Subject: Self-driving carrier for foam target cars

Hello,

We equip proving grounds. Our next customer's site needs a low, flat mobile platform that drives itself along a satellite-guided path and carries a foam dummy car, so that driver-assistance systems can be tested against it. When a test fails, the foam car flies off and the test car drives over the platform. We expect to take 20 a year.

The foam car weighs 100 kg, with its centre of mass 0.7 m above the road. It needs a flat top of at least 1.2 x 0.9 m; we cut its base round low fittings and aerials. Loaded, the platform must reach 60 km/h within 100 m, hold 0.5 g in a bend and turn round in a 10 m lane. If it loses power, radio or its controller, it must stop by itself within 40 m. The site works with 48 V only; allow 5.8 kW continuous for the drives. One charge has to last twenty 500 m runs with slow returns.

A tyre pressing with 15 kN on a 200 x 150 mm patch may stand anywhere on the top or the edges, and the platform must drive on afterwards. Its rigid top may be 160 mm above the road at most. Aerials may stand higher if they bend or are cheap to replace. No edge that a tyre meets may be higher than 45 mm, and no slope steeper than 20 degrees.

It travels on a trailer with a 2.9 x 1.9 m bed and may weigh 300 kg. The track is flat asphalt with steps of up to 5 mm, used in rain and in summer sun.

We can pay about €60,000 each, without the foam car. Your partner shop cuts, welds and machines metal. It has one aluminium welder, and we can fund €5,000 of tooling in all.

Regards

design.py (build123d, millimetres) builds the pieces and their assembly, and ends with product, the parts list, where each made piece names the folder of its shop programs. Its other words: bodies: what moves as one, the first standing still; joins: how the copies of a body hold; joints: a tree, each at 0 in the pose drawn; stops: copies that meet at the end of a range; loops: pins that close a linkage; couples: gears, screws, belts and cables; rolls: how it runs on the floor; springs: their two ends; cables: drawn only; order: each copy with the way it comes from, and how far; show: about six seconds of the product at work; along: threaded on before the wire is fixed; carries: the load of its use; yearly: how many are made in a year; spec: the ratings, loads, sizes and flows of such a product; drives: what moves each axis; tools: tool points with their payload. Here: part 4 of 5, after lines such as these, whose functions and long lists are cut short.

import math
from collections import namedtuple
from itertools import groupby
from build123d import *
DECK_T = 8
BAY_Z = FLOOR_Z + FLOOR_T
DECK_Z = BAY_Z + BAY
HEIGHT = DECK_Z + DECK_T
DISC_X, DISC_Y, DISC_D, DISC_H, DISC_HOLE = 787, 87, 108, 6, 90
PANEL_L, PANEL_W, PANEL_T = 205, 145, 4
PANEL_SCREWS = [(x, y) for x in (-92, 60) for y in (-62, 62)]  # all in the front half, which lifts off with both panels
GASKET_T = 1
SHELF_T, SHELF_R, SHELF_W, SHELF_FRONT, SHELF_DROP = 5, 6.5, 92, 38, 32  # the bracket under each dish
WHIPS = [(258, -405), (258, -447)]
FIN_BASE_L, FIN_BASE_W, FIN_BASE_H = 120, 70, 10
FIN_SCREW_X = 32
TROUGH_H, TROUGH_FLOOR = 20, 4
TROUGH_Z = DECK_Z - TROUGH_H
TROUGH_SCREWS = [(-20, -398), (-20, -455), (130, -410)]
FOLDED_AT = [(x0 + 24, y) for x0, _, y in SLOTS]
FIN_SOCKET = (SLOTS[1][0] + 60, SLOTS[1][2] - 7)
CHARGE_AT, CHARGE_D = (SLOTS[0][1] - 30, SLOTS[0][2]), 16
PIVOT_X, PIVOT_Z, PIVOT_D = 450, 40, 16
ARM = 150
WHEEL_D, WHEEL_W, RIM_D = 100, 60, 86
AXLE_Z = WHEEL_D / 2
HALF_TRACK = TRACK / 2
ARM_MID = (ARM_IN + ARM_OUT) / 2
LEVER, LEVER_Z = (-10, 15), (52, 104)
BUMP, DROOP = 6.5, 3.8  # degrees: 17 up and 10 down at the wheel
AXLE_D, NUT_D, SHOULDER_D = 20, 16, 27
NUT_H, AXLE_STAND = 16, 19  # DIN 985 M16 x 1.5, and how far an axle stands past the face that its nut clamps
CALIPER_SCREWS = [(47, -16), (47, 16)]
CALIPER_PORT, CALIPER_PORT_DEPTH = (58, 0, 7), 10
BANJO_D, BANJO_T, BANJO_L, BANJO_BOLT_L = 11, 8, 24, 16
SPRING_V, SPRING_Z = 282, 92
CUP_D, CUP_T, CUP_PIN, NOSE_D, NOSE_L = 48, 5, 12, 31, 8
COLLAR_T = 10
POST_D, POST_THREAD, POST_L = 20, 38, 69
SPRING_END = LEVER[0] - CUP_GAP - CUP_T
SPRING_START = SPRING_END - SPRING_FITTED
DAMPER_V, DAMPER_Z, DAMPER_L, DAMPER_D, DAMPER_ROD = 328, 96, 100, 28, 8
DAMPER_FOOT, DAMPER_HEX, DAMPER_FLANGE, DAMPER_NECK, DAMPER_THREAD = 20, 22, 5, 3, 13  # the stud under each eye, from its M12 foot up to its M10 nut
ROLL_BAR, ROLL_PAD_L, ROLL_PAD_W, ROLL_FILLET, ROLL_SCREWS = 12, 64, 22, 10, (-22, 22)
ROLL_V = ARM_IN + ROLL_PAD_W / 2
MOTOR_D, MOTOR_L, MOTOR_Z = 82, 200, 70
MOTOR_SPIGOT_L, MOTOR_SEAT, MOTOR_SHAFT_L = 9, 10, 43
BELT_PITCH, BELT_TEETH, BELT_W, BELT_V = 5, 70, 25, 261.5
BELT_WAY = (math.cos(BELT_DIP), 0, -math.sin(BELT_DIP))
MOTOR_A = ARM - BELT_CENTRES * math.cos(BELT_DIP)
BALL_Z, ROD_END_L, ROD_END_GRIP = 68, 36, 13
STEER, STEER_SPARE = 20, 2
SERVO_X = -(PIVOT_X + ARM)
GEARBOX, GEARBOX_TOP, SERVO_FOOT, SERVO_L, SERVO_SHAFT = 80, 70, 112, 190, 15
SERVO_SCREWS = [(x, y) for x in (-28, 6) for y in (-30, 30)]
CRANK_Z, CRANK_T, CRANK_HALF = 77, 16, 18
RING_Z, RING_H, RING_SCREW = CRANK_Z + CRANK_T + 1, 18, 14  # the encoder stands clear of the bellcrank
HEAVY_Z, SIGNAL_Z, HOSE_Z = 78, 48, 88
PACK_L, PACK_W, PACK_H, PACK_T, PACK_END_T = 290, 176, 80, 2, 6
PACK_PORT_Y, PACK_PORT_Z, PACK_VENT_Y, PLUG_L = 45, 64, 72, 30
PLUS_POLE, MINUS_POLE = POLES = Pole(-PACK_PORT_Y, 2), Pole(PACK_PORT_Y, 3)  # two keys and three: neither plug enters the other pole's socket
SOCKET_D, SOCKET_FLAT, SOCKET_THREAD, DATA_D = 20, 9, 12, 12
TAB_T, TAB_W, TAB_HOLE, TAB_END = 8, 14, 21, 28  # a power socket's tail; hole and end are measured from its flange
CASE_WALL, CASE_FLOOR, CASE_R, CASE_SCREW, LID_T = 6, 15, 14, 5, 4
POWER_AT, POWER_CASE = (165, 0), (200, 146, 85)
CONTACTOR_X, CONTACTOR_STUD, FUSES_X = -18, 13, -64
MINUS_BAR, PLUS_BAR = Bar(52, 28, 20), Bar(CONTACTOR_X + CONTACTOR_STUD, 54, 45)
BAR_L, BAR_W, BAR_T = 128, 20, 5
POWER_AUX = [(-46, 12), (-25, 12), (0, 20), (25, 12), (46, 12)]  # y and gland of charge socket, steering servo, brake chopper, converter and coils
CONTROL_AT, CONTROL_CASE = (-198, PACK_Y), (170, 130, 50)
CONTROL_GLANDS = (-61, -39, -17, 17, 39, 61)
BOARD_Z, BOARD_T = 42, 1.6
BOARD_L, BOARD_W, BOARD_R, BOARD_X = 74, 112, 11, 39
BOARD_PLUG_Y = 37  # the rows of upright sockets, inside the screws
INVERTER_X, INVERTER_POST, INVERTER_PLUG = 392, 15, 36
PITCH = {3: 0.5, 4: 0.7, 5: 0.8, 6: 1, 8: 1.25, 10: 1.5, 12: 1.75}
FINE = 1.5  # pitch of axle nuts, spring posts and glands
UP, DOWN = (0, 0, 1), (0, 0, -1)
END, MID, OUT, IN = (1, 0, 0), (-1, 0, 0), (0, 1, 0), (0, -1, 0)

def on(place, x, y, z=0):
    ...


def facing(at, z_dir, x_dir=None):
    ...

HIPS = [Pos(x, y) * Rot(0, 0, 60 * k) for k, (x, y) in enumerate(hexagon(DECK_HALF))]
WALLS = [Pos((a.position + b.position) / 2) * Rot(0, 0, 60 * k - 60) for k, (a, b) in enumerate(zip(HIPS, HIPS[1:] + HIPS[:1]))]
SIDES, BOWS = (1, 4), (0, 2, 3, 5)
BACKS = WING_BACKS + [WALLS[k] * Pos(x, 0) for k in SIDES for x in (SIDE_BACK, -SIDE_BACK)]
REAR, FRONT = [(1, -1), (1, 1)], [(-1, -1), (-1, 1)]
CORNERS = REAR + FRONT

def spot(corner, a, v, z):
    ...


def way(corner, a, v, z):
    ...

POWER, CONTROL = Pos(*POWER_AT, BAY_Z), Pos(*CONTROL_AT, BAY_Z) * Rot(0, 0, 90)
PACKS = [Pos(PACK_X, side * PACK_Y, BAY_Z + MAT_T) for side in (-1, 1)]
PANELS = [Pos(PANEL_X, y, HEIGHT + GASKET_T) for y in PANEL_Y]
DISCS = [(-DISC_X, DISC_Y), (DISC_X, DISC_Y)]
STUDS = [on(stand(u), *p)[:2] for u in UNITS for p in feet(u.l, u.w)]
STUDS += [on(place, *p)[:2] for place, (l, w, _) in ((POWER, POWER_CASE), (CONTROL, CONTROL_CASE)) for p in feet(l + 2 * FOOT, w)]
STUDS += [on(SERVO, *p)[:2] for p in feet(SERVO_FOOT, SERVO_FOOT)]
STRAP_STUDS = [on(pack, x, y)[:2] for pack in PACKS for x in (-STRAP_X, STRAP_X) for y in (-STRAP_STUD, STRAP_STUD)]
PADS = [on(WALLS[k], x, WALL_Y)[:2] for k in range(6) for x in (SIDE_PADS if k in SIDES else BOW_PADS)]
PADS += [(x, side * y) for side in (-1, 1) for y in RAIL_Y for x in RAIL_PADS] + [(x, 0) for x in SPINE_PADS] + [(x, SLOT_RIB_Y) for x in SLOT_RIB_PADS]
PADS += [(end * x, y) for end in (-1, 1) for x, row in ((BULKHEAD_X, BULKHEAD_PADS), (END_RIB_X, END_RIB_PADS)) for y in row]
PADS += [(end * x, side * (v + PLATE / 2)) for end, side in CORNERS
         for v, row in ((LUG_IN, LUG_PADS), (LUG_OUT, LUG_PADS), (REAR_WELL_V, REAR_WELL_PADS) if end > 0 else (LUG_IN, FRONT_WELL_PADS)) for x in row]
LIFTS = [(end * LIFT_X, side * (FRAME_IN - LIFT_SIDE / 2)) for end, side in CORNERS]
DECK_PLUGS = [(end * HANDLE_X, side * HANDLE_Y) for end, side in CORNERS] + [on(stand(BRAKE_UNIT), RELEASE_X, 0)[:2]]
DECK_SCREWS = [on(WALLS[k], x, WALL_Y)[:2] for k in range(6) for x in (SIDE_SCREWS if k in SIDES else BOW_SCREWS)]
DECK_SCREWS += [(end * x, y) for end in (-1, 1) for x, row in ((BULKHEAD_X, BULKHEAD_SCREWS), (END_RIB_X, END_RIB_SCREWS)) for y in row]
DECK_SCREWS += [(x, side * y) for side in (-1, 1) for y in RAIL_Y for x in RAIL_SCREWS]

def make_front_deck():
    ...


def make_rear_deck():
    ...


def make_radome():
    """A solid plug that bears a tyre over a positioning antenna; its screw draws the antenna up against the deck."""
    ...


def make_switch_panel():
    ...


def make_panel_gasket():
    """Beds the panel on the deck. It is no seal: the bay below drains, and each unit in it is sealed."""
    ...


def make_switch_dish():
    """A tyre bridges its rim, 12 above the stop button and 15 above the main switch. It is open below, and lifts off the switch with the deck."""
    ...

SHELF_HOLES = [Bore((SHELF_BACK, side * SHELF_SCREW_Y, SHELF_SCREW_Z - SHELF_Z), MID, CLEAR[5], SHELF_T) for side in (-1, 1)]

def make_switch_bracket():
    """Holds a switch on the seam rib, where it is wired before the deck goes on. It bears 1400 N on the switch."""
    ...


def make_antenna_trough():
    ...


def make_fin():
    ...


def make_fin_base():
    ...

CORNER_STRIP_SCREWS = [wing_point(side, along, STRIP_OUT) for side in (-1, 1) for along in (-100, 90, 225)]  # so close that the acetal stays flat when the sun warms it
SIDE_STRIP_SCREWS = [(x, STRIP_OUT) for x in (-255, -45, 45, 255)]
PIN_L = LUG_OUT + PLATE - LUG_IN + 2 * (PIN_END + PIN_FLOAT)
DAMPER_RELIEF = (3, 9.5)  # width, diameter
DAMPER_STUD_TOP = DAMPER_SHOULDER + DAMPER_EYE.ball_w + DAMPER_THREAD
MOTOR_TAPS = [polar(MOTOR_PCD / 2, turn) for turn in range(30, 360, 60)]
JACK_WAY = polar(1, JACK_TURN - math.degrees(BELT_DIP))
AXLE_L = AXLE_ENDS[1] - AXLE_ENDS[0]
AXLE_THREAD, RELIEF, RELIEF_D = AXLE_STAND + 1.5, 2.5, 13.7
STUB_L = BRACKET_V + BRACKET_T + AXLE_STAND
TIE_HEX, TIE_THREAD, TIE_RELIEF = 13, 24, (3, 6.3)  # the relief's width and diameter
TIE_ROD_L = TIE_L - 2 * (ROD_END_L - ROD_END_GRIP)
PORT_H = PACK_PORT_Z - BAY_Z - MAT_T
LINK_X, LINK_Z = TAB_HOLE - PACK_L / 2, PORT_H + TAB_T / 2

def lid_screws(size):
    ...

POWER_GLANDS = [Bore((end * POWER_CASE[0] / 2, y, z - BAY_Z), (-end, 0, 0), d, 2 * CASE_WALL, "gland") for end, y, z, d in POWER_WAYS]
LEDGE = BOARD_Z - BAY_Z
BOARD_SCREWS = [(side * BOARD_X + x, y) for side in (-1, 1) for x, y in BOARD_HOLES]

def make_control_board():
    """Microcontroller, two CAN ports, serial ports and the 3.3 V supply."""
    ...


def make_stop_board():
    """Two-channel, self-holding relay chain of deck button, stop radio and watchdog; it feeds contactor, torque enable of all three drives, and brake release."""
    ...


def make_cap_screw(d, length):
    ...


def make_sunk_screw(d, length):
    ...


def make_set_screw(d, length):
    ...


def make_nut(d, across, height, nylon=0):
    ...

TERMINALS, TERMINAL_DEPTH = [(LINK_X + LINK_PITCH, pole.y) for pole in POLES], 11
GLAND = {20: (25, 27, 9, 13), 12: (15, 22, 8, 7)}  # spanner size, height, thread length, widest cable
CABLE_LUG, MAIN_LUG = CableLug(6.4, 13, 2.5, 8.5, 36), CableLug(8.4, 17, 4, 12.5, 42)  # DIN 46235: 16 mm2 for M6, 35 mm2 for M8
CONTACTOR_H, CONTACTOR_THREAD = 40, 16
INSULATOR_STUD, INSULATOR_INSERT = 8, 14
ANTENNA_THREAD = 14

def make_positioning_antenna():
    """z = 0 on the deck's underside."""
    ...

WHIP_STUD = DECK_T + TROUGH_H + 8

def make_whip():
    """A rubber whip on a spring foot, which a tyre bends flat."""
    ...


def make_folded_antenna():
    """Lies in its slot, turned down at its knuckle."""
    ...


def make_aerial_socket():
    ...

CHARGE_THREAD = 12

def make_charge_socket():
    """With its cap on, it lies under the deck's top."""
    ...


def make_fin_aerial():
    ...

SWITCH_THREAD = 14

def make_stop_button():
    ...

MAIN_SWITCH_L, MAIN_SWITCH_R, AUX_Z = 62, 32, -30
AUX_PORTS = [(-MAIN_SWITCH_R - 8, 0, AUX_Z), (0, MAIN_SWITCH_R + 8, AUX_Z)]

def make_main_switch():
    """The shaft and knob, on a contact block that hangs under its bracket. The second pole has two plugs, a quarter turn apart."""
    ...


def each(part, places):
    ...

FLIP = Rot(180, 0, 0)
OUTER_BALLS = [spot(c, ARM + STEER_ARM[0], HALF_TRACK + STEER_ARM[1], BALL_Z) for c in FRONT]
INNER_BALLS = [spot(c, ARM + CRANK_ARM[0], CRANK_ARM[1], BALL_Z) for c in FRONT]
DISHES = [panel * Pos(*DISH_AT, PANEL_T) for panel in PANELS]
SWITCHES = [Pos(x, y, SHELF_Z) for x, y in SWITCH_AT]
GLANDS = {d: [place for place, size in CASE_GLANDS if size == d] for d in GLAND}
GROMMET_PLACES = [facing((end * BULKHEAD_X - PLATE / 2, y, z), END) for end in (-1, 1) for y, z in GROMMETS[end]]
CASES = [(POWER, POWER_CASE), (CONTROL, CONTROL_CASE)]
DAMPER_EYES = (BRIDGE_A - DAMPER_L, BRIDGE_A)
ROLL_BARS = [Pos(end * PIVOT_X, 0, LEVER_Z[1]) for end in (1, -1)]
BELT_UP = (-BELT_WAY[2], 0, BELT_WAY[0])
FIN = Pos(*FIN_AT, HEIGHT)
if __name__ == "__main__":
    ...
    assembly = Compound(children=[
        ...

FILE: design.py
        CONTROL * Pos(-BOARD_X, 0, LEDGE) * make_control_board(),  # Control board-1
        CONTROL * Pos(BOARD_X, 0, LEDGE) * make_stop_board(),  # Stop board-1
        *each(make_cap_screw(3, 6), [CONTROL * Pos(*p, LEDGE + BOARD_T) for p in BOARD_SCREWS]),  # Board screw
        *each(make_cap_screw(4, 12), [case * Pos(*p, size[2] + LID_T) for case, size in CASES for p in lid_screws(size)]),  # Lid screw

        Pos(0, 0, DECK_Z) * make_front_deck(),  # Front deck-1
        Pos(0, 0, DECK_Z) * make_rear_deck(),  # Rear deck-1
        *each(make_sunk_screw(6, 20), [Pos(x, y, HEIGHT) for x, y in DECK_SCREWS]),  # Deck screw
        *each(make_sunk_screw(12, 25), [Pos(x, y, HEIGHT) for x, y in LIFTS]),  # Lifting screw
        *each(make_set_screw(8, DECK_T), [Pos(x, y, HEIGHT) for x, y in DECK_PLUGS]),  # Deck plug
        *each(make_radome(), [Pos(x, y, HEIGHT) for x, y in DISCS]),  # Radome
        *each(make_positioning_antenna(), [Pos(x, y, DECK_Z) for x, y in DISCS]),  # Positioning antenna
        *each(make_sunk_screw(8, 25), [Pos(x, y, HEIGHT + DISC_H) for x, y in DISCS]),  # Radome screw
        *each(make_switch_panel(), PANELS),  # Switch panel
        *each(make_panel_gasket(), [panel * Pos(0, 0, -GASKET_T) for panel in PANELS]),  # Panel gasket
        *each(make_sunk_screw(4, 12), [panel * Pos(*p, PANEL_T) for panel in PANELS for p in PANEL_SCREWS]),  # Panel screw
        *each(make_switch_dish(), DISHES),  # Switch dish
        *each(make_switch_bracket(), SWITCHES),  # Switch bracket
        *each(make_cap_screw(5, 16), [switch * facing(hole.at, MID) * Pos(0, 0, SHELF_T) for switch in SWITCHES for hole in SHELF_HOLES]),  # Bracket screw
        SWITCHES[0] * make_stop_button(),  # Stop button-1
        SWITCHES[1] * make_main_switch(),  # Main switch-1
        *each(make_nut(22, 26, 2.5), [SWITCHES[0] * Pos(0, 0, -SHELF_T) * FLIP, SWITCHES[1]]),  # Switch nut
        Pos(0, 0, TROUGH_Z) * make_antenna_trough(),  # Antenna trough-1
        *each(make_sunk_screw(5, 20), [Pos(x, y, HEIGHT) for x, y in TROUGH_SCREWS]),  # Trough screw
        *each(make_whip(), [Pos(x, y, HEIGHT) for x, y in WHIPS]),  # Whip
        *each(make_nut(10, 14, 3), [Pos(x, y, TROUGH_Z) * FLIP for x, y in WHIPS]),  # Whip nut
        *each(make_folded_antenna(), [Pos(x, y, TROUGH_Z + TROUGH_FLOOR) for x, y in FOLDED_AT]),  # Folded antenna
        Pos(*FIN_SOCKET, TROUGH_Z + TROUGH_FLOOR) * make_aerial_socket(),  # Aerial socket-1
        *each(make_nut(6, 9, 2), [Pos(x, y, TROUGH_Z) * FLIP for x, y in (*FOLDED_AT, FIN_SOCKET)]),  # Aerial nut
        Pos(*CHARGE_AT, TROUGH_Z + TROUGH_FLOOR) * make_charge_socket(),  # Charge socket-1
        Pos(*CHARGE_AT, TROUGH_Z) * FLIP * make_nut(CHARGE_D, 20, 3),  # Charge socket nut-1
        FIN * make_fin_base(),  # Fin base-1
        FIN * Pos(4, -2, FIN_BASE_H) * make_fin_aerial(),  # Fin aerial-1
        FIN * Pos(0, 0, FIN_BASE_H) * make_fin(),  # Fin-1
        *each(make_cap_screw(5, 16), [FIN * Pos(x, 0, -DECK_T) * FLIP for x in (-FIN_SCREW_X, FIN_SCREW_X)]),  # Fin screw
    ])


# ---------------------------------------------------------------- pieces

AL, AL_HARD, AL_SHEET = "aluminium 6061-T6", "aluminium 7075-T6", "aluminium 5052-H32"
GREY, BLACK = "#4b4c50 paint", "#2a2b2d paint"
MADE = {
    (AL_SHEET, BLACK): ["Floor"],
    (AL, BLACK): ["Side wall", "Bow wall", "Front bulkhead", "Rear bulkhead", "Rail", "Seam rib", "Slot rib", "Pivot lug", "Front well wall", "Rear well wall", "Spine", "Nose rib", "Tail rib", "Lifting block", "Damper block"],
    (AL, GREY): ["Corner skin", "Side skin", "Wedge rib", "Hip rib", "Fan rib", "Back plate", "Plain back plate", "Side back plate", "Corner toe bar", "Side toe bar"],
    (AL_HARD, GREY): ["Front deck", "Rear deck"],
    (AL_SHEET, GREY): ["Switch panel", "Switch bracket"],
    (AL_HARD, "aluminium"): ["Left motor cheek", "Right motor cheek", "Left brake cheek", "Right brake cheek", "Bridge", "Left front arm", "Right front arm", "Kingpin plate", "Stop plate"],
    (AL, "aluminium"): ["Rear hub", "Front hub", "Power case", "Control case", "Switch dish", "Left belt skid", "Right belt skid"],
    (AL_SHEET, "aluminium"): ["Pack tray", "Pack socket plate", "Pack end plate", "Pack lid", "Pack strap", "Power lid", "Control lid"],
    ("alloy steel 42CrMo4", "nickel"): ["Rear axle", "Stub axle", "Pivot pin", "Knuckle", "Damper stud"],
    ("steel C45", "zinc steel"): ["Spring cup", "Spring collar", "Spring post", "Caliper bracket", "Tie rod", "Bellcrank"],
    ("stainless steel 303", "stainless steel"): ["Inner spacer", "Outer spacer", "Axle spacer"],
    ("stainless steel 420", "stainless steel"): ["Brake disc"],
    ("spring steel", "#b02a20 paint"): ["Spring"],
    ("wear steel 450 HB", "#b02a20 paint"): ["Anti-roll bar"],
    ("rubber NR", "black rubber"): ["Tyre", "Droop pad"],
    ("rubber EPDM", "black rubber"): ["Panel gasket", "Pack mat"],
    ("foam", "black rubber"): ["Pack seal", "Power gasket", "Control gasket"],
    ("acetal (POM)", "black plastic"): ["Corner wear strip", "Side wear strip", "Ground pad", "Antenna trough"],
    (AL, "black anodised aluminium"): ["Fin base"],
    ("acetal (POM)", "white plastic"): ["Radome"],
    ("PA12", "white plastic"): ["Fin"],
    ("PA12", "black plastic"): ["Belt guard", "Encoder cover"],
    ("copper", "tin"): ["Bus bar", "Pack link"],
    ("steel C45", "nickel"): ["Spring pivot"],
    ("FR4", "green"): ["Control board", "Stop board"],
}
STANDARD = {
    "STUD M5x16": ["Floor stud"], "ISO7040 M5": ["Stud nut"], "ISO7089 M5": ["Strap washer"], "ISO7040 M8": ["Bellcrank nut"], "ISO7040 M10": ["Damper nut"], "ISO4032 M8": ["Contactor nut"], "ISO4035 M8": ["Jam nut"], "ISO4035 M20x1.5": ["Collar nut"],
    "ISO2338 8x24": ["Bridge dowel"], "ISO2338 8x50": ["Kingpin plate dowel"], "ISO2338 10x20": ["Skirt pin"], "ISO2338 12x50": ["Kingpin"],
    "ISO4026 M4x6": ["Ring screw"], "ISO4026 M6x25": ["Jack screw"], "ISO4026 M8x8": ["Deck plug"], "ISO7380 M5x16": ["Disc screw"],
    "BEARING 6004": ["Wheel bearing outer", "Wheel bearing inner"], "BEARING 6201": ["Kingpin bearing outer", "Kingpin bearing inner"],
    "ISO4762 M3x6": ["Board screw"], "ISO4762 M3x20": ["Reader screw"], "ISO4762 M4x8": ["Pack screw"], "ISO4762 M4x12": ["Module screw", "Lid screw", "Guard screw"],
    "ISO4762 M5x12": ["Clip screw"], "ISO4762 M5x16": ["Fin screw", "Bracket screw"], "ISO4762 M5x25": ["Motor screw"], "ISO4762 M5x50": ["Skid screw"], "ISO4762 M6x10": ["Link screw"], "ISO4762 M6x20": ["Front caliper screw", "Terminal screw"], "ISO4762 M6x30": ["Rear caliper screw"],
    "ISO4762 M8x16": ["Pulley screw"], "ISO4762 M8x25": ["Skirt bolt"], "ISO4762 M8x30": ["Bridge screw", "Knuckle screw"], "ISO4762 M8x35": ["Pinch screw"], "ISO4762 M8x45": ["Bellcrank screw"], "ISO4762 M10x30": ["Post screw"],
    "ISO10642 M4x12": ["Panel screw"], "ISO10642 M5x16": ["Strip screw", "Pad screw", "Stop plate screw"], "ISO10642 M5x20": ["Trough screw"], "ISO10642 M6x20": ["Deck screw"], "ISO10642 M6x25": ["Kingpin plate screw"],
    "ISO10642 M8x25": ["Radome screw"], "ISO10642 M8x30": ["Bar screw"], "ISO10642 M12x25": ["Lifting screw"],
}


def thread(male, d, start, stop, x=0, y=0, pitch=None):
    return {"male": male, "d": d, "pitch": pitch or PITCH[d], "from": [x, y, start], "to": [x, y, stop]}


def level_thread(d, start, stop, z=0):
    """A tapped hole along x."""
    return {"male": False, "d": d, "pitch": PITCH[d], "from": [start, 0, z], "to": [stop, 0, z]}


def bought(name, material, finish, grams, *threads, **more):
    return {"bought": name, "material": material, "finish": finish, "grams": grams, **({"threads": list(threads)} if threads else {}), **more}


def panel_nut(d, pitch, height, grams):
    return bought(f"hex lock nut M{d}x{pitch}", "brass", "nickel", grams, thread(False, d, 0, height, pitch=pitch))


MOTOR = "brushless servo motor 48 V 2.5 kW (8 kW peak), 5 N m, 4800 rpm, IP65, with encoder and winding sensor"
STEERING_SERVO = "geared servo 48 V 200 W with CAN driver, two-channel safe torque off and holding brake, right-angle gearbox 50:1, 22 N m, 60 rpm, IP65"
ENCODER = "absolute magnetic encoder, 18 bit, with a 41 mm ring for a 15 mm shaft, 5 V"
BATTERY = "lithium pouch module 13S, 48 V 20 Ah, 15 C (300 A), cased in glass-epoxy plates and shrink sleeve, with thermistors, 250 A protection and management unit on CAN, M6 terminals and 150 A slow fuse"
ROD_END, LEFT_ROD_END = (f"rod end ISO 12240-4 series K, female M8 {hand}-hand, PTFE lined, sealed" for hand in ("right", "left"))
LEFT_HAND = {"hand": "left"}
DAMPER = "double-acting hydraulic damper 28 x 100 between sealed 10 mm ball eyes, stroke 18, 12 N s/mm, blow-off at 2.5 kN"
PLUS_PLUG, MINUS_PLUG = (f"touch-safe single-pole battery connector 150 A (300 A for a minute), coded by {pole.keys} keys, M20 x 1.5 panel socket with sealing ring and M6 tab, latching plug for 16 mm2, IP67" for pole in POLES)
SOCKET_THREADS = [thread(True, SOCKET_D, 0, -SOCKET_THREAD, pitch=FINE), level_thread(6, TAB_T / 2, -TAB_T / 2, -TAB_HOLE)]
DATA_PLUG = "five-pole CAN connector, M12 x 1.5 panel socket with a plug-in lead behind it, and latching plug with two leads, IP67"
PIECES = {name: {"folder": name.lower().replace(" ", "_").replace("-", "_"), "material": material, "finish": finish} for (material, finish), names in MADE.items() for name in names}
PIECES |= {name: {"bought": size} for size, names in STANDARD.items() for name in names}
PIECES |= {
    "Drive motor": bought(MOTOR, "aluminium", "black paint", 5400, *[thread(False, 5, 0, -15, *p) for p in MOTOR_TAPS]),
    "Drive motor shaft": bought(MOTOR, "steel", "bright steel", 180, thread(False, 8, MOTOR_SHAFT_L, MOTOR_SHAFT_L - 19)),
    "Motor pulley": bought("timing pulley HTD 5M, 32 teeth, 25 mm belt, bore 19, keyway, flanged", "steel", "blackened steel", 335),
    "Wheel pulley": bought("timing pulley HTD 5M, 45 teeth, 25 mm belt, bore 20, keyway", "aluminium", "aluminium", 275),
    "Drive belt": bought("timing belt round-tooth 5 mm, carbon cords, 25 wide, endless, 350 long, 70 teeth", "rubber", "black rubber", 32, flexible=True),
    "Axle nut": bought("nylon-insert lock nut DIN 985 M16 x 1.5, 24 across flats, 16 high", "steel", "zinc steel", 30, thread(False, NUT_D, 0, NUT_H, pitch=FINE)),
    "Pulley washer": bought("large washer ISO7093 M8, 24 x 2", "steel", "zinc steel", 6),
    "Motor washer": bought("small washer ISO7092 M5, 9 x 1", "steel", "zinc steel", 0.3),
    "Pivot shim": bought("shim ring DIN 988 16 x 22 x 0.5", "steel", "bright steel", 0.7),
    "Pulley key": bought("parallel key DIN6885 A 6 x 6 x 25, steel C45", "steel C45", "bright steel", 6.7),
    "Hub key": bought("parallel key DIN6885 A 6 x 6 x 32, steel C45", "steel C45", "bright steel", 8.7),
    "Bracket key": bought("parallel key DIN6885 A 6 x 6 x 14, steel C45", "steel C45", "bright steel", 3.6),
    "Bellcrank key": bought("parallel key DIN6885 A 5 x 5 x 16, steel C45", "steel C45", "bright steel", 2.9),
    "Pivot bush": bought("flanged composite bush 16 x 18 x 17, flange 24", "mild steel strip with sintered bronze and PTFE lining", "tin-plated steel", 8.3),
    "Pin circlip": bought("shaft circlip DIN 471 16 x 1, groove 15.2 x 1.1", "spring steel", "blackened spring steel", 0.8, flexible=True),
    "Bearing circlip": bought("bore circlip DIN 472 42 x 1.75, groove 44.5 x 1.85", "spring steel", "blackened spring steel", 5.4, flexible=True),
    "Bump stop": bought("rubber buffer 20 x 15, one stud M6", "rubber", "black rubber", 12, thread(True, 6, 0, -10)),
    "Caliper": bought("hydraulic sliding disc brake caliper with two 12 mm pistons side by side and sintered pads 10 x 32", "aluminium", "#b02a20 paint", 130, *[thread(False, 6, 0, 14, *p) for p in CALIPER_SCREWS],
                      level_thread(6, CALIPER_PORT[0], CALIPER_PORT[0] - CALIPER_PORT_DEPTH, CALIPER_PORT[2])),
    "Banjo": bought("brake hose banjo for M6, with crimp ferrule for a 6 mm braided hose and two copper sealing rings", "stainless steel", "stainless steel", 8),
    "Banjo bolt": bought("banjo bolt M6 x 16, 8 across flats", "stainless steel", "stainless steel", 5, thread(True, 6, -BANJO_BOLT_L, 2 - BANJO_T)),
    "Steering servo": bought(STEERING_SERVO, "aluminium", "black paint", 2900, *[thread(False, 5, GEARBOX_TOP, GEARBOX_TOP - 14, *p) for p in SERVO_SCREWS]),
    "Steering shaft": bought(STEERING_SERVO, "steel", "bright steel", 105),
    "Encoder ring": bought(ENCODER, "mild steel S235", "blackened steel", 112, level_thread(4, 13.5, SERVO_SHAFT / 2, RING_SCREW)),
    "Encoder reader": bought(ENCODER, "zinc die casting", "zinc", 32),
    "Rod end": bought(ROD_END, "zinc steel", "zinc steel", 33, level_thread(8, ROD_END_L, ROD_END_L - 16)),
    "Rod end ball": bought(ROD_END, "bearing steel", "chrome", 10),
    "Left-hand rod end": bought(LEFT_ROD_END, "zinc steel", "zinc steel", 33, level_thread(8, ROD_END_L, ROD_END_L - 16) | LEFT_HAND),
    "Left-hand rod end ball": bought(LEFT_ROD_END, "bearing steel", "chrome", 10),
    "Left-hand jam nut": bought("thin nut DIN 439 M8 left-hand, 13 across flats, 4 high", "steel", "zinc steel", 3, thread(False, 8, 0, 4) | LEFT_HAND),
    "Damper": bought(DAMPER, "steel", "black paint", 200),
    "Damper rod": bought(DAMPER, "steel", "chrome", 43),
    "Damper ball": bought(DAMPER, "bearing steel", "chrome", 17),
    "Inverter": bought("three-phase inverter 48 V, 80 A continuous, 250 A peak, CAN, two-channel safe torque off, regeneration limited by bus voltage, IP65, cooled through its base", "aluminium", "aluminium", 1600),
    "Brake unit": bought("spring-applied hydraulic brake unit 24 V 20 W with tandem master cylinder, reservoir, rear reducing valve, pressure switch, and hand release with positive-opening switch; 36 bar front and 23 rear by spring, 0 to 50 bar by motor", "aluminium", "dark grey paint", 1900),
    "Inertial unit": bought("six-axis inertial unit 24 V 1 W, CAN, IP67", "aluminium", "#d2691e paint", 200),
    "Receiver": bought("dual-antenna RTK satellite receiver 24 V 4 W, IP65", "aluminium", "#2d4f86 paint", 700),
    "Radio": bought("radio modem 24 V 5 W with serial port, IP65", "aluminium", "light grey paint", 350),
    "Stop radio": bought("safety stop radio receiver 24 V 5 W, PL d, with two force-guided stop contacts and a changeover reset contact, IP65", "aluminium", "yellow paint", 350),
    "Brake chopper": bought("brake chopper with 2 ohm resistor, 48 V, 300 W continuous, 1.5 kW for 10 s, with a thermal fuse that opens if it sticks on, IP65", "aluminium", "aluminium", 1700),
    "Converter": bought("DC converter and backup charger, 48 V to 24 V 150 W, IP67", "aluminium", "aluminium", 950),
    "Backup battery": bought("LiFePO4 battery 24 V 3 Ah with protection and thermistor, IP67", "plastic", "black plastic", 850),
    "Cell module": bought(BATTERY, "aluminium", "#2d6fb5 plastic", 7800),
    "Battery manager": bought(BATTERY, "aluminium", "black plastic", 550, *[thread(False, 6, LINK_Z, LINK_Z - TERMINAL_DEPTH, *p) for p in TERMINALS]),
    "Contactor": bought("sealed DC contactor 400 A (600 A for a minute), M8 studs, coil 24 V 2 W", "plastic", "black plastic", 380, *[thread(True, 8, PLUS_BAR.post_h, PLUS_BAR.post_h + CONTACTOR_THREAD, side * CONTACTOR_STUD) for side in (-1, 1)]),
    "Fuse module": bought("58 V fuse module with two feeds: ways of 10 and 7.5 A on one, 30 and 10 A on the other, and precharge relay and resistor between them", "plastic", "dark grey plastic", 140),
    **{name: bought(f"bus bar insulator 20 x {h}, M6 stud and insert", "bakelite", "#a8321f plastic", grams, thread(True, 6, 0, -INSULATOR_STUD), thread(False, 6, h, h - INSULATOR_INSERT))
       for name, h, grams in (("Insulator", MINUS_BAR.post_h, 15), ("Tall insulator", PLUS_BAR.post_h, 27))},
    "Cable lug": bought("tube lug DIN 46235, 16 mm2, M6", "copper", "tin", 12),
    "Main lug": bought("tube lug DIN 46235, 35 mm2, M8", "copper", "tin", 30),
    "Plus socket": bought(PLUS_PLUG, "pa6", "#c0281e plastic", 40, *SOCKET_THREADS),
    "Plus plug": bought(PLUS_PLUG, "pa6", "#c0281e plastic", 20),
    "Minus socket": bought(MINUS_PLUG, "pa6", "black plastic", 40, *SOCKET_THREADS),
    "Minus plug": bought(MINUS_PLUG, "pa6", "black plastic", 20),
    "Socket nut": panel_nut(SOCKET_D, FINE, 3, 4.5),
    "Data socket": bought(DATA_PLUG, "pa6", "black plastic", 6, thread(True, 12, 0, -GLAND[12][2], pitch=FINE)),
    "Data plug": bought(DATA_PLUG, "pa6", "black plastic", 5),
    "Large gland": bought("nylon cable gland M20 x 1.5 for cables to 13 mm, with sealing ring, IP68", "pa6", "light grey", 13, thread(True, 20, 0, -GLAND[20][2], pitch=FINE)),
    "Small gland": bought("nylon cable gland M12 x 1.5 for cables to 7 mm, with sealing ring, IP68", "pa6", "light grey", 4, thread(True, 12, 0, -GLAND[12][2], pitch=FINE)),
    "Switch nut": panel_nut(22, 1, 2.5, 4), "Whip nut": panel_nut(10, 1, 3, 2), "Aerial nut": panel_nut(6, 0.75, 2, 0.7),
    "Pack vent": bought("membrane vent plug M12 x 1.5, with sealing ring, IP68", "pa6", "black plastic", 2, thread(True, 12, 0, -8, pitch=FINE)),
    "Hose clip": bought("rubber-lined P-clip DIN 3016 for 6 mm, band 12", "stainless steel", "stainless steel", 4),
    "Charge socket": bought("panel socket M12 T-coded, 63 V 12 A, M16 x 1.5 mounting, with screw cap and plug-in lead, IP67", "brass", "black plastic", 24, thread(True, CHARGE_D, 0, -CHARGE_THREAD, pitch=FINE)),
    "Charge socket nut": panel_nut(CHARGE_D, FINE, 3, 3),
    "Grommet": bought("rubber grommet for a 44 mm hole, 44 x 38, 12 mm panel", "rubber", "black rubber", 9, flexible=True),
    "Positioning antenna": bought("multi-band satellite patch antenna, under-panel mount", "aluminium", "aluminium", 260, thread(False, 8, 0, -ANTENNA_THREAD)),
    "Stop button": bought("low-profile emergency stop button for a 22 mm hole, 2 NC, 24 V 2 A, IP67", "plastic", "#3a3b3e plastic", 60, thread(True, 22, 0, -SWITCH_THREAD, pitch=1)),
    "Main switch": bought("two-pole battery disconnect switch 60 V, 350 A (600 A for a minute) and 10 A, 22 mm panel neck, with terminal boots, IP67", "plastic", "#3a3b3e plastic", 320, thread(True, 22, -SHELF_T, 6, pitch=1)),
    "Whip": bought("whip antenna on a spring foot, 50 ohm, M10 stud", "plastic", "black plastic", 45, thread(True, 10, -DECK_T, -WHIP_STUD, pitch=1)),
    "Folded antenna": bought("hinged rod antenna, 50 ohm, bulkhead mount", "plastic", "black plastic", 30, thread(True, 6, 0, -TROUGH_FLOOR - 8, pitch=0.75)),
    "Aerial socket": bought("coaxial bulkhead socket, 50 ohm", "brass", "nickel", 6, thread(True, 6, 0, -TROUGH_FLOOR - 8, pitch=0.75)),
    "Fin aerial": bought("cellular blade antenna, 50 ohm, adhesive foot", "plastic", "green", 12),
}
for name, threads in {
    "Rear axle": [thread(True, NUT_D, 0, AXLE_THREAD - RELIEF, pitch=FINE), thread(True, NUT_D, AXLE_L, AXLE_L - AXLE_THREAD + RELIEF, pitch=FINE)],
    "Stub axle": [thread(True, NUT_D, STUB_L, STUB_L - AXLE_THREAD + RELIEF, pitch=FINE)],
    "Spring post": [thread(True, POST_D, 0, POST_THREAD + 6, pitch=FINE)],
    "Damper stud": [thread(True, 12, -DAMPER_FOOT, -DAMPER_RELIEF[0]), thread(True, 10, DAMPER_STUD_TOP, DAMPER_STUD_TOP - DAMPER_THREAD - 2)],
    "Tie rod": [thread(True, 8, 0, TIE_THREAD - 2), thread(True, 8, TIE_ROD_L, TIE_ROD_L - TIE_THREAD + TIE_RELIEF[0]) | LEFT_HAND],
    "Spring collar": [thread(False, POST_D, 0, COLLAR_T + NOSE_L, pitch=FINE)],
}.items():
    PIECES[name]["threads"] = threads
for name in ("Deck screw", "Lifting screw", "Deck plug", "Panel screw", "Trough screw"):
    PIECES[name]["finish"] = GREY
PIECES["Radome screw"]["finish"] = "blackened steel"
PIECES["Switch dish"]["inside"] = GREY


# ---------------------------------------------------------------- bodies and joints


def of(name, k=0, count=1, skip=0):
    """The k-th set of count copies of a piece."""
    return [f"{name}-{skip + k * count + i + 1}" for i in range(count)]


def one(name, k=0):
    return f"{name}-{k + 1}"


def sets(k, *names):
    """The k-th set of each piece: its name, or (name, count), or (name, count, skip)."""
    return [copy for name in names for copy in (of(name, k) if isinstance(name, str) else of(name[0], k, *name[1:]))]


HANDS = ("left", "right")
STATIONS = [f"{end} {hand}" for end in ("rear", "front") for hand in HANDS]
BODIES, JOINTS, STOPS, SPRINGS, LOOPS, COUPLES, DRIVES = {"chassis": ["Floor-1"]}, [], [], [], [], [], []
ARMS = [f"{station} arm" for station in STATIONS]
CHEEKS = [(f"{hand.title()} motor cheek-1", f"{hand.title()} brake cheek-1") for hand in HANDS]
FRONT_ARMS = [f"{hand.title()} front arm-1" for hand in HANDS]
SKIDS = [f"{hand.title()} belt skid-1" for hand in HANDS]
DAMPER_TRAVEL = [round((DAMPER_Z - PIVOT_Z) * math.sin(math.radians(turn)), 1) for turn in (-DROOP, BUMP)]
DAMPER_SWING = [-0.2, 0.05]  # degrees, between the arm's two stops; it stays in the arm's plane, and its ball eyes only take up misalignment
CUP_ROCK = [-9.5, 5]  # degrees on its lever, between the arm's two stops


def hinge(name, parent, child, at, axis, **more):
    JOINTS.append({"name": name, "type": "hinge", "on": parent, "moves": child, "at": at, "axis": axis, **more})

for k, corner in enumerate(CORNERS):
    joint, cup = f"{STATIONS[k]} suspension", f"{STATIONS[k]} spring cup"
    BODIES[ARMS[k]] = sets(k, ("Pivot bush", 2), "Spring pivot", ("Bar screw", 2)) + sets(2 * k + 1, "Damper ball", "Damper stud", "Damper nut")
    hinge(joint, "chassis", ARMS[k], spot(corner, 0, ARM_MID, PIVOT_Z), (0, -corner[0], 0), range=[-DROOP, BUMP])
    STOPS += [{"joint": joint, "at": BUMP, "between": sets(k, "Spring cup", "Bump stop")}, {"joint": joint, "at": -DROOP, "between": [([c[1] for c in CHEEKS] + FRONT_ARMS)[k], one("Droop pad", k)]}]
    BODIES[cup] = of("Spring cup", k)
    hinge(cup, ARMS[k], cup, spot(corner, LEVER[0], SPRING_V, SPRING_Z), (0, -corner[0], 0), range=CUP_ROCK)
    SPRINGS.append({"copy": one("Spring", k), "from": ["chassis", spot(corner, SPRING_START, SPRING_V, SPRING_Z)], "to": [cup, spot(corner, SPRING_END, SPRING_V, SPRING_Z)]})
    damper, rod = f"{STATIONS[k]} damper", f"{STATIONS[k]} damper rod"
    fixed, moving = (spot(corner, a, DAMPER_V, DAMPER_Z) for a in DAMPER_EYES)
    BODIES[damper], BODIES[rod] = of("Damper", k), of("Damper rod", k)
    hinge(damper, "chassis", damper, fixed, (0, -corner[0], 0), range=DAMPER_SWING)
    JOINTS.append({"name": rod, "type": "slide", "on": damper, "moves": rod, "at": moving, "axis": way(corner, *MID), "range": DAMPER_TRAVEL})
    LOOPS.append({"type": "ball", "between": [rod, ARMS[k]], "at": moving, "axis": UP})

for k, bar in enumerate(ROLL_BARS):
    SPRINGS.append({"copy": one("Anti-roll bar", k), "from": [ARMS[2 * k], on(bar, 0, -ROLL_V, ROLL_BAR / 2)], "to": [ARMS[2 * k + 1], on(bar, 0, ROLL_V, ROLL_BAR / 2)]})

for k, corner in enumerate(REAR):
    wheel, rotor = f"{STATIONS[k]} wheel", f"{STATIONS[k]} rotor"
    BODIES[ARMS[k]] += [*CHEEKS[k], SKIDS[k], *sets(k, "Bridge", ("Bridge screw", 4), ("Bridge dowel", 2), ("Wheel bearing outer", 2), ("Bearing circlip", 2), "Drive motor", ("Motor washer", 4), ("Motor screw", 4), "Jack screw", "Drive belt", ("Skid screw", 2), "Belt guard", ("Guard screw", 2), "Caliper", "Banjo", "Banjo bolt", ("Rear caliper screw", 2))]
    BODIES[wheel] = sets(k, "Rear axle", "Rear hub", "Tyre", "Brake disc", ("Disc screw", 4), "Wheel pulley", ("Pulley key", 1, 2), "Hub key", ("Wheel bearing inner", 2), ("Axle spacer", 2), ("Axle nut", 2))
    BODIES[rotor] = sets(k, "Drive motor shaft", "Motor pulley", "Pulley key", "Pulley washer", "Pulley screw")
    hinge(wheel, ARMS[k], wheel, spot(corner, ARM, HALF_TRACK, AXLE_Z), IN)
    hinge(rotor, ARMS[k], rotor, spot(corner, MOTOR_A, BELT_V, MOTOR_Z), IN)
    COUPLES.append({"follows": rotor, "drive": wheel, "between": sets(k, "Motor pulley", "Wheel pulley"), "belt": one("Drive belt", k)})
    # 5 and 16 N m at the motor, through 45:32 at 97 %; 3180 rpm is 60 km/h. The brake is the wheel's disc, which a spring applies
    DRIVES.append({"joint": wheel, "by": sets(k, "Drive motor", "Drive motor shaft"), "rated": 6.8, "peak": 21.8, "speed": 19080, "brake": True})

BODIES["bellcrank"] = ["Steering shaft-1", "Bellcrank-1", "Pinch screw-1", "Bellcrank key-1", "Encoder ring-1", "Ring screw-1", *sets(0, ("Rod end ball", 2), ("Bellcrank screw", 2), ("Bellcrank nut", 2))]
hinge("steering", "chassis", "bellcrank", (SERVO_X, 0, CRANK_Z), UP, range=[-STEER, STEER])
DRIVES.append({"joint": "steering", "by": ["Steering servo-1", "Steering shaft-1"], "rated": 22, "peak": 45, "speed": 60, "brake": True})
TIE_LEAN = [(-2.6, 4.5), (-4.5, 2.6)]  # degrees, between the arm's two stops
KNUCKLES = [f"{hand} knuckle" for hand in HANDS]
for k, corner in enumerate(FRONT):
    arm, wheel, rod = ARMS[k + 2], f"{STATIONS[k + 2]} wheel", f"{HANDS[k]} tie rod"
    BODIES[arm] += [FRONT_ARMS[k], *sets(k, ("Kingpin plate", 2), ("Kingpin plate screw", 8), "Kingpin plate dowel", ("Kingpin bearing outer", 2))]
    BODIES[KNUCKLES[k]] = sets(k, "Knuckle", "Kingpin", ("Kingpin bearing inner", 2), "Stub axle", ("Wheel bearing inner", 2, 4), "Inner spacer", ("Axle spacer", 1, 4), "Caliper bracket", "Bracket key", ("Axle nut", 1, 4), ("Caliper", 1, 2), ("Banjo", 1, 2), ("Banjo bolt", 1, 2), ("Front caliper screw", 2), "Left-hand rod end ball", "Knuckle screw")
    BODIES[wheel] = sets(k, "Front hub", "Outer spacer") + sets(k + 2, "Tyre", "Brake disc", ("Disc screw", 4), ("Wheel bearing outer", 2))
    BODIES[rod] = sets(k, "Tie rod", "Rod end", "Jam nut", "Left-hand rod end", "Left-hand jam nut")
    hinge(f"{HANDS[k]} kingpin", arm, KNUCKLES[k], spot(corner, ARM, HALF_TRACK, AXLE_Z), UP, range=[-STEER - 0.5, STEER + 0.5])
    hinge(wheel, KNUCKLES[k], wheel, spot(corner, ARM, HALF_TRACK + WHEEL_W / 2, AXLE_Z), IN)
    JOINTS.append({"name": rod, "type": "ball", "on": "bellcrank", "moves": rod, "at": INNER_BALLS[k], "axis": UP, "range": {"tilt": [-8, 8], "lean": TIE_LEAN[k], "turn": [-STEER, STEER]}})
    LOOPS.append({"type": "ball", "between": [rod, KNUCKLES[k]], "at": OUTER_BALLS[k], "axis": UP})


# ---------------------------------------------------------------- joins and order of assembly


def join(how, first, others):
    return [[first, other, how] for other in others]


def put(copies, source=None, travel=200, path=None):
    step = {"put": [copies] if isinstance(copies, str) else copies}
    return step | ({"path": path} if path else {"from": source, "travel": travel} if source else {})


def aside(name, *steps):
    return {"group": name, "steps": list(steps)}


def times(direction, length):
    return [length * c for c in direction]


def outward(k):
    return tuple(WALLS[k].y_axis.direction)


# The frame is TIG welded on a flat table, the lugs from their outer sides only; then it is drilled, tapped and reamed.
# The seams at its six outer corners are dressed flush, as the back plates close round them.
# Every screw that goes into metal has medium threadlocker. It is listed, as glue, only on those that turn or steer
WALL_COPIES = [one("Side wall", SIDES.index(k)) if k in SIDES else one("Bow wall", BOWS.index(k)) for k in range(6)]
BULKHEADS, RAILS, LUGS = ["Rear bulkhead-1", "Front bulkhead-1"], of("Rail", 0, 4), of("Pivot lug", 0, 6)
FRONT_WELLS, REAR_WELLS, SIDE_WALLS = of("Front well wall", 0, 2), of("Rear well wall", 0, 2), of("Side wall", 0, 2)
STUD_COUNT = len(STUDS + STRAP_STUDS)
JOINS = join("weld", "Floor-1", WALL_COPIES + BULKHEADS + RAILS + LUGS + FRONT_WELLS + REAR_WELLS + ["Seam rib-1", "Slot rib-1", "Spine-1", "Nose rib-1", "Tail rib-1"])
JOINS += [[WALL_COPIES[k - 1], WALL_COPIES[k], "weld"] for k in range(6)]
JOINS += join("weld", BULKHEADS[0], SIDE_WALLS + RAILS + LUGS[:2] + LUGS[4:]) + join("weld", BULKHEADS[1], SIDE_WALLS + RAILS + LUGS[2:4] + FRONT_WELLS)
JOINS += join("weld", "Seam rib-1", SIDE_WALLS + RAILS) + join("weld", "Slot rib-1", ["Seam rib-1", BULKHEADS[0]]) + join("weld", "Nose rib-1", FRONT_WELLS) + join("weld", "Tail rib-1", REAR_WELLS + ["Spine-1"])
JOINS += [[one("Lifting block", k), SIDE_WALLS[side < 0], "weld"] for k, (_, side) in enumerate(CORNERS)] + [[one("Damper block", k), BULKHEADS[k // 2], "weld"] for k in range(4)]
JOINS += join("press", "Floor-1", of("Floor stud", 0, STUD_COUNT)) + join("glue", "Floor-1", of("Droop pad", 0, 4))
ORDER = [put("Floor-1"), put(RAILS, UP), put("Seam rib-1", UP), put(BULKHEADS, UP), put(LUGS + FRONT_WELLS + REAR_WELLS + ["Slot rib-1", "Spine-1"], UP), put(["Nose rib-1", "Tail rib-1"], UP)]
ORDER += [put(wall, UP) for wall in WALL_COPIES]
ORDER += [put(sets(0, ("Lifting block", 4), ("Damper block", 4)), UP), put(of("Floor stud", 0, STUD_COUNT), DOWN, 30), put(of("Ground pad", 0, len(PADS)), DOWN, 20), put(of("Pad screw", 0, len(PADS)), DOWN, 30), put(of("Droop pad", 0, 4), UP)]

# Each skirt module is welded upside down in a jig, and slides into the wall with its pins
for k, wall in enumerate([*range(6), *SIDES]):
    kind, n = ("Corner", k) if k < 6 else ("Side", k - 6)
    skin, toe, strip = sets(n, f"{kind} skin", f"{kind} toe bar", f"{kind} wear strip")
    ribs = of("Wedge rib", k, 6) + (sets(k, "Hip rib", ("Fan rib", 2)) if k < 6 else of("Wedge rib", n, 1, 3 * len(BACKS)))
    backs = sets(k, "Back plate", "Plain back plate") if k < 6 else of("Side back plate", n)
    screws = of("Strip screw", k, len(CORNER_STRIP_SCREWS)) if k < 6 else of("Strip screw", n, len(SIDE_STRIP_SCREWS), len(HIPS) * len(CORNER_STRIP_SCREWS))
    JOINS += join("weld", skin, [*ribs, toe]) + join("weld", toe, ribs) + join("press", backs[0], of("Skirt pin", k, 2))
    JOINS += join("weld", backs[0], [*ribs[:3], ribs[6]]) + join("weld", backs[1], ribs[3:7]) if k < 6 else join("weld", backs[0], ribs)
    ORDER += [aside(f"skirt {k + 1}", put(skin), put(ribs, DOWN, 120), put(backs, DOWN, 120), put(toe, DOWN, 40), put(of("Skirt pin", k, 2), times(outward(wall), -1), 30), put(strip, DOWN, 20), put(screws, DOWN, 30))]
    ORDER += [put(f"@skirt {k + 1}", outward(wall), 400)]
    ORDER += [put(of("Skirt bolt", 2 * k + i, 2), tuple(-BACKS[2 * k + i].y_axis.direction), 26) for i in range(2)]

ORDER += [put(one("Grommet", k), END, 20) for k in range(len(GROMMET_PLACES))]
ORDER += [put(one(piece, k), way(corner, *IN), 20) for k, corner in enumerate(CORNERS) for piece in ("Hose clip", "Clip screw")]
for k, corner in enumerate(CORNERS):
    out, into, end, mid = (way(corner, *d) for d in (OUT, IN, END, MID))
    name, j, rear = STATIONS[k], k % 2, corner in REAR
    bushes, rings, races = of("Pivot bush", k, 2), of("Wheel bearing outer", k, 2), of("Wheel bearing inner", k, 2)
    hub = one("Rear hub" if rear else "Front hub", j)
    JOINS += [[one("Tyre", k), hub, "overmould"]] + join("glue", hub, of("Disc screw", k, 4))
    ORDER += [aside(f"{name} spring", put(one("Spring post", k)), put(one("Collar nut", k), end, 80), put(one("Spring collar", k), end, 80), put(one("Bump stop", k), end, 30), put(one("Spring", k), end, 90), put(one("Spring cup", k), end, 30)),
              put(f"@{name} spring", UP), put(one("Post screw", k), mid, 40)]
    wheel = [put(hub), {"put": [one("Tyre", k)], "in_place": "poured"}]  # it is pressed and vulcanised round the hub
    disc = [put(one("Brake disc", k), out, 40), put(of("Disc screw", k, 4), out, 30)]
    ORDER += [aside(f"{name} caliper", put(one("Caliper", k)), put(one("Banjo", k), mid, 20), put(one("Banjo bolt", k), mid, 30))]
    caliper = put(f"@{name} caliper", path=[times(mid, 16), times(UP, 100)])
    if rear:
        inner, outer = CHEEKS[j]
        radial = way(corner, *BELT_WAY)
        clips, dowels, spacers, nuts = (of(piece, j, 2) for piece in ("Bearing circlip", "Bridge dowel", "Axle spacer", "Axle nut"))
        JOINS += [[inner, bushes[0], "press"], [outer, bushes[1], "press"], [one("Bridge", j), one("Spring pivot", k), "press"]] + join("press", one("Bridge", j), dowels)
        JOINS += [[*sets(j, "Pulley screw", "Drive motor shaft"), "glue"]]
        # The endless belt is laid between the flanges of the loose motor pulley. With the motor slid in, both go on together, the belt over the wheel pulley, which has no flange
        ORDER += [aside(f"{name} belt", put(one("Motor pulley", j)), {"put": [one("Drive belt", j)], "in_place": "wound"})]
        ORDER += [aside(f"{name} wheel", *wheel, *disc),
                  aside(f"{name} axle", put(one("Rear axle", j)), put([one("Pulley key", j + 2), one("Hub key", j)], radial, 20), put(one("Wheel pulley", j), into, 80), put(spacers[0], into, 45)),
                  aside(f"{name} bridge", put(one("Bridge", j)), put(dowels[0], into, 30), put(dowels[1], out, 30), put(one("Spring pivot", k), mid, 30)),
                  aside(f"{name} brake cheek", put(outer), put(bushes[1], out, 30), put([rings[1], races[1]], into, 30), put(clips[1], into, 20)),
                  aside(f"{name} motor", put(sets(j, "Drive motor", "Drive motor shaft")), put(one("Pulley key", j), radial, 30)),
                  aside(f"{name} corner", put(inner), put(bushes[0], into, 30), put([rings[0], races[0]], out, 30), put(clips[0], out, 20), put(f"@{name} motor", into, 60), put(of("Motor washer", j, 4), out, 20), put(of("Motor screw", j, 4), out, 40),
                        put(f"@{name} axle", out, 80), put(nuts[0], into, 25), put(f"@{name} belt", out, 180), put(one("Pulley washer", j), out, 30), put(one("Pulley screw", j), out, 40), put(one("Jack screw", j), way(corner, JACK_WAY[0], 0, JACK_WAY[1]), 30),
                        put(SKIDS[j], out, 170), put(of("Skid screw", j, 2), out, 60), put(f"@{name} wheel", out, 135), put(spacers[1], out, 45),
                        put(f"@{name} bridge", out, 180), put(of("Bridge screw", 2 * j, 2), into, 40), put(f"@{name} brake cheek", out, 40), put(of("Bridge screw", 2 * j + 1, 2), out, 40), put(nuts[1], out, 25),
                        caliper, put(of("Rear caliper screw", j, 2), out, 40), put(one("Belt guard", j), BELT_UP, 80), put(of("Guard screw", j, 2), BELT_UP, 50))]
    else:
        arm, plates, knuckle = FRONT_ARMS[j], of("Kingpin plate", j, 2), one("Knuckle", j)
        king = [sets(2 * j + i, "Kingpin bearing outer", "Kingpin bearing inner") for i in range(2)]
        JOINS += join("press", arm, [*bushes, one("Spring pivot", k), one("Kingpin plate dowel", j)]) + join("press", knuckle, sets(j, "Stub axle", "Kingpin")) + join("glue", knuckle, of("Knuckle screw", j)) + join("press", hub, rings)
        ORDER += [aside(f"{name} wheel", *wheel, put([rings[0], races[0]], out, 60), put(sets(j, "Inner spacer", "Outer spacer"), out, 50), put([rings[1], races[1]], out, 30), *disc),
                  aside(f"{name} knuckle", put(knuckle), put(one("Stub axle", j), out, 40), put(one("Kingpin", j), UP, 60)),
                  aside(f"{name} lower plate", put(plates[0]), put(king[0], UP, 20)), aside(f"{name} upper plate", put(plates[1]), put(king[1], DOWN, 20)),
                  aside(f"{name} corner", put(arm), put(bushes[0], into, 30), put(bushes[1], out, 30), put(one("Spring pivot", k), mid, 30), put(one("Kingpin plate dowel", j), DOWN, 60),
                        put(f"@{name} lower plate", DOWN, 30), put(of("Kingpin plate screw", 2 * j, 4), DOWN, 30), put(f"@{name} knuckle", UP, 70), put(f"@{name} upper plate", UP, 30), put(of("Kingpin plate screw", 2 * j + 1, 4), UP, 30),
                        put(f"@{name} wheel", out, 130), put(one("Axle spacer", j + 4), out, 55), put(one("Bracket key", j), path=[times(mid, 5), times(out, 40)]), put(one("Caliper bracket", j), out, 50), put(one("Axle nut", j + 4), out, 25),
                        caliper, put(of("Front caliper screw", j, 2), out, 30))]
    ORDER += [put(f"@{name} corner", path=[times(end, NOSE_L + 1), times(UP, 150)]), put(of("Pivot shim", k, 2), UP, 100), put(one("Pivot pin", k), path=[times(into, PIN_L - 3), times(UP, 120)]), put(one("Pin circlip", 2 * k), into, 10), put(one("Pin circlip", 2 * k + 1), out, 10)]
    ORDER += [put(of("Damper stud", k, 2), UP, 70), put(sets(k, "Damper", "Damper rod", ("Damper ball", 2)), UP, 60), put(of("Damper nut", k, 2), UP, 60)]

# Steering
ORDER += [aside("servo", put(["Steering servo-1", "Steering shaft-1"]), put("Stop plate-1", UP, 60), put(of("Stop plate screw", 0, 4), UP, 30), put("Bellcrank key-1", MID, 20)), put("@servo", UP)]
for k, (_, side) in enumerate(FRONT):
    tie = [put(one("Tie rod", k))]
    for nut, eye, toward in (("Jam nut", "Rod end", -side), ("Left-hand jam nut", "Left-hand rod end", side)):
        tie += [put(one(nut, k), (0, toward, 0), 30), put(sets(k, eye, f"{eye} ball"), (0, toward, 0), 30)]
    ORDER += [aside(f"{HANDS[k]} tie rod", *tie), put(f"@{HANDS[k]} tie rod", UP), put(one("Knuckle screw", k), UP, 60)]
JOINS += [["Bellcrank-1", "Steering shaft-1", "clamp"], ["Pinch screw-1", "Bellcrank-1", "glue"]]
ORDER += [put("Bellcrank-1", UP, 60), put("Pinch screw-1", path=[times(IN, 40), times(UP, 60)]), put(of("Bellcrank screw", 0, 2), UP, 60), *[put(one("Bellcrank nut", k), path=[times(DOWN, 16), (0, 70 * side, 0), times(END, 18), times(UP, 100)]) for k, side in enumerate((-1, 1))],
          put(["Encoder ring-1", "Encoder reader-1"], UP, 40), put("Ring screw-1", MID, 15), put("Encoder cover-1", UP, 40), put(of("Reader screw", 0, 2), UP, 30)]
ORDER += [put(of("Anti-roll bar", 0, 2), UP, 60), put(of("Bar screw", 0, 8), UP, 60)]

# Electrics. The brake unit comes last: it stands in front of a switch bracket's screw
glands = lambda name, d, numbers: [put(one(name, k), path=[times(GLANDS[d][k].z_axis.direction, 12), times(UP, 100)]) for k in numbers]
POWER_SMALL, CHOPPER_GLAND = sum(hole.d == 12 for hole in POWER_GLANDS), len(GLANDS[20]) - 1
ORDER += [aside("stop switch", put("Switch bracket-1"), put("Stop button-1", UP, 80), put("Switch nut-1", DOWN, 50)),
          aside("main switch", put("Switch bracket-2"), put("Main switch-1", DOWN, 40), put("Switch nut-2", UP, 40)),
          put(["Inertial unit-1", "Receiver-1", "Radio-1", "Stop radio-1", "Brake chopper-1", "Converter-1", "Backup battery-1", *of("Inverter", 0, 2)], UP),
          aside("power box", put("Power case-1"), put(["Contactor-1", "Fuse module-1", *sets(0, ("Insulator", 2), ("Tall insulator", 2))], UP, 100), put(of("Module screw", 0, 4), UP, 100), put(of("Bus bar", 0, 2), UP, 60),
                put([*of("Cable lug", 0, 4), "Main lug-1"], UP, 60), put(of("Cable lug", 2, 2), UP, 60), put(sets(0, ("Terminal screw", 4), ("Contactor nut", 2)), UP, 60),
                *glands("Large gland", 20, [CHOPPER_GLAND]), *glands("Small gland", 12, range(POWER_SMALL))),
          aside("control box", put("Control case-1"), put(["Control board-1", "Stop board-1"], UP, 60), put(of("Board screw", 0, len(BOARD_SCREWS)), UP, 60), *glands("Small gland", 12, range(POWER_SMALL, len(GLANDS[12])))),
          put(["@power box", "@control box"], UP), put(of("Stud nut", 0, len(STUDS) - 4, 4), UP, 120), *glands("Large gland", 20, range(CHOPPER_GLAND)),
          put(["@stop switch", "@main switch"], UP), put(of("Bracket screw", 0, 4), path=[times(MID, 110), times(UP, 40)]), put("Brake unit-1", UP), put(of("Stud nut", 0, 4), UP, 120)]
JOINS += [[f"{box} gasket-1", f"{box} case-1", "glue"] for box in ("Power", "Control")]
ORDER += [put(["Power gasket-1", "Control gasket-1"], UP), put(["Power lid-1", "Control lid-1"], UP), put(of("Lid screw", 0, 8), UP, 60)]
for k in range(2):
    tray, module, manager, lid, mat, seal = sets(k, "Pack tray", "Cell module", "Battery manager", "Pack lid", "Pack mat", "Pack seal")
    ends = sets(k, "Pack socket plate", "Pack end plate")
    JOINS += [[module, tray, "glue"], [mat, "Floor-1", "glue"], [seal, lid, "glue"], *join("weld", lid, of("Pack strap", k, 2)), *join("weld", tray, ends)]
    ORDER += [aside(f"{HANDS[k]} pack lid", put(lid), put(of("Pack strap", k, 2), UP, 100), put(seal, DOWN, 100)),
              aside(f"{HANDS[k]} pack", put(tray), put(ends, UP, 100), put(sets(k, "Plus socket", "Minus socket", "Data socket", "Pack vent"), MID, 35), put(of("Socket nut", k, 2), path=[times(END, 30), times(UP, 70)]),
                    put([module, manager], UP, 100), put(of("Pack link", k, 2), UP, 60), put(of("Link screw", k, 4), UP, 60),
                    put(f"@{HANDS[k]} pack lid", UP), put(of("Pack screw", 2 * k, 2), MID, 15), put(of("Pack screw", 2 * k + 1, 2), END, 15)),
              put(mat, UP), put(f"@{HANDS[k]} pack", UP), put(sets(k, "Plus plug", "Minus plug", "Data plug"), path=[times(MID, 12), times(UP, 100)])]
ORDER += [put(of("Strap washer", 0, len(STRAP_STUDS)), UP, 120), put(of("Stud nut", 0, len(STRAP_STUDS), len(STUDS)), UP, 120)]

# Deck
JOINS += join("glue", "Fin base-1", ["Fin aerial-1", "Fin-1"]) + [[*sets(k, "Switch dish", "Switch panel"), "glue"] for k in range(2)]
radome = lambda k: [put(one("Radome", k), UP, 30), put(one("Positioning antenna", k), DOWN, 30), put(one("Radome screw", k), UP, 30)]
ORDER += [aside("front deck", put("Front deck-1"), *radome(0), put(of("Panel gasket", 0, 2), UP, 20), put(of("Switch panel", 0, 2), UP, 20), put(of("Panel screw", 0, 8), UP, 20), put(of("Switch dish", 0, 2), UP, 40)),
          aside("fin", put("Fin base-1"), put("Fin aerial-1", UP, 30), put("Fin-1", UP, 70)),
          aside("rear deck", put("Rear deck-1"), *radome(1), put("Antenna trough-1", DOWN, 30), put(of("Trough screw", 0, len(TROUGH_SCREWS)), UP, 30), put([*of("Whip", 0, 2), "Aerial socket-1", "Charge socket-1"], UP, 60), put(of("Folded antenna", 0, 2), UP, 60),
                put(sets(0, ("Whip nut", 2), ("Aerial nut", 3), "Charge socket nut"), DOWN, 20), put("@fin", UP, 30), put(of("Fin screw", 0, 2), DOWN, 30)),
          put("@rear deck", UP, 100), put("@front deck", UP, 100), put(sets(0, ("Deck screw", len(DECK_SCREWS)), ("Lifting screw", 4), ("Deck plug", len(DECK_PLUGS))), UP, 30)]




def cable(d, finish, *points):
    """Straight runs between the points, with each corner rounded. A point is on the chassis, or (body, point)."""
    bodies = [p[0] if isinstance(p[0], str) else "chassis" for p in points]
    spots = [Vector(p[1] if isinstance(p[0], str) else p) for p in points]
    runs = [(b - a).normalized() for a, b in zip(spots, spots[1:])]
    through = [(bodies[0], spots[0], runs[0])]
    for body, p, before, after in zip(bodies[1:], spots[1:], runs, runs[1:]):
        back = max(3.1 * d * math.tan(math.radians(before.get_angle(after)) / 2), 3)
        through += [(body, p - before * back, before), (body, p + after * back, after)]
    through.append((bodies[-1], spots[-1], runs[-1]))
    return {"d": d, "finish": finish, "through": [[body, [round(c, 1) for c in p], [round(c, 3) for c in run]] for body, p, run in through]}


def plug(board, end, k):
    """Where the sheath ends, inside the k-th gland at the front (-1) or rear (1) of the control (0) or stop (1) board."""
    return on(CONTROL, CONTROL_GLANDS[3 * board + k], -end * SHEATH_Y, SIGNAL_Z + 1 - BAY_Z)


def cores(x, side):
    """From a sheath's end, over into the top of its plug."""
    level, rise = SIGNAL_Z + 1 - BAY_Z, SHEATH_Y - 5
    return cable(1.5, SIGNAL, *[on(CONTROL, x, side * y, z) for y, z in ((SHEATH_Y, level), (rise, level), (rise, LOOP_H), (BOARD_PLUG_Y, LOOP_H), (BOARD_PLUG_Y, PLUG_TOP))])


def lead(d, start, x, *points):
    """A signal cable that leaves a plug along x, as far as that x."""
    return cable(d, SIGNAL, start, (x, *start[1:]), *points)


def arrive(x, end):
    """The last corner and the end of a cable that arrives along x."""
    return (x, *end[1:]), end


def pack_port(k, y, x=-PACK_L / 2 - PLUG_L):
    """The tail of a pack's plug, or the point at that x on its axis."""
    return on(PACKS[k], x, y, PORT_H)


def barrel(lug, size=CABLE_LUG, beyond=0):
    return on(lug, size.length + beyond, 0, size.barrel / 2)


def fuse_post(k):
    return on(POWER, FUSES_X - 14, POWER_AUX[k][0], SIGNAL_Z - BAY_Z)


PLUS, MINUS, SIGNAL, HOSE, COAX = "#c0281e plastic", "black rubber", "#70757a plastic", "#9a9da0 plastic", "black rubber"
MINUS_X, PLUS_X = (POWER_AT[0] + bar.x for bar in (MINUS_BAR, PLUS_BAR))
MINUS_Z, PLUS_Z = (BAY_Z + CASE_FLOOR + bar.post_h + BAR_T / 2 for bar in (MINUS_BAR, PLUS_BAR))
SWITCH_X, SWITCH_Y, SWITCH_Z = on(SWITCHES[1], 0, 0, 7 - MAIN_SWITCH_L)
AUX_IN, AUX_OUT = (on(SWITCHES[1], *p) for p in AUX_PORTS)
CONTACTOR_AT, FUSES_OUT = POWER_AT[0] + CONTACTOR_X, POWER_AT[0] + FUSES_X + 14
STUB_Z = TROUGH_Z - 8
SHEATH_Y, PLUG_TOP, LOOP_H = CONTROL_CASE[1] / 2 - 10, LEDGE + BOARD_T + 7, CONTROL_CASE[2] - 8
DATA_TAIL = GLAND[DATA_D][2] - PACK_L / 2
CAN_X, FEEDBACK_X, FEED_X, RETURN_X = (INVERTER_X + x for x in (-INVERTER_PLUG, INVERTER_PLUG, -INVERTER_POST, INVERTER_POST))
# Rails and loads:
#   then the main switch and the contactor (35 mm2 silicone cable) to the bus bars. A pack gives 225 A at the peak, against its 250 A protection and its cells' 300 A
#     drive motors, 2.5 kW steady and 8 kW peak at the shaft, 87 % from bus to shaft: 60 A steady and 218 A peak (at 42 V) each; an inverter each (16 mm2 silicone cable), a three-core phase cable, and an encoder and winding sensor cable
#     fuse module, ahead of the contactor (6 mm2), a cable of 2 x 1 mm2 each: charge socket 8 A on a 10 A fuse, converter 3.5 A on 7.5 A
#     fuse module, behind the contactor (6 mm2): steering servo 4.2 A on a 10 A fuse (2 x 1.5 mm2), brake chopper 28 A on 30 A (2 x 4 mm2, through an M20 gland; its own thermal fuse opens if it sticks on)
#     all four return to the minus bar (6 mm2); the steering encoder plugs into the servo's driver
#     the inverters feed back no more than packs and chopper take, and fold back from 55 to 57 V; the discs brake the rest
#   24 V, 6 A: the converter, and the backup battery through the main switch's second pole, to the stop board and from there to the control board; with the main switch off both rails are dead and the brakes are on
#     brake release 0.8 A, contactor and precharge coils 0.2 A, and two torque-off channels to both inverters and the steering servo: outputs of the stop board
#     the brake unit's six-core cable brings back two switches: that of its hand release lies in the stop chain, and that of its pressure must show the spring's bite before the processor sends a heartbeat
#     stop button and stop radio each open both relays, as do the watchdog and the hand release; they stay open until the reset on the stop radio's handset is pressed. The servo's brake then holds the steering
#     receiver, radios and inertial unit, 0.6 A in all: fed through their signal cables; servo, inverters and managers are on the control board's CAN
# The servo's signal cable and the link between the inverters carry CAN and safe torque off. The right pack's data plug has both CAN leads.
# The front deck lifts off first, and has no lead but its antenna's. Rear aerial leads then unplug at the radios.
# The harness is sleeved at each window and tied to the ribs; sleeves, ties and the lugs outside the power case and on thin leads aren't drawn
CABLES = [
    lead(9, pack_port(0, -PACK_PORT_Y), SWITCH_X - 24, (SWITCH_X - 21, SWITCH_Y - 4, SWITCH_Z)) | {"finish": PLUS},
    lead(9, pack_port(1, -PACK_PORT_Y), -44, (-44, 110, 90), (-44, -215, 90), (SWITCH_X - 11, -215, SWITCH_Z), (SWITCH_X - 11, SWITCH_Y - 4, SWITCH_Z)) | {"finish": PLUS},
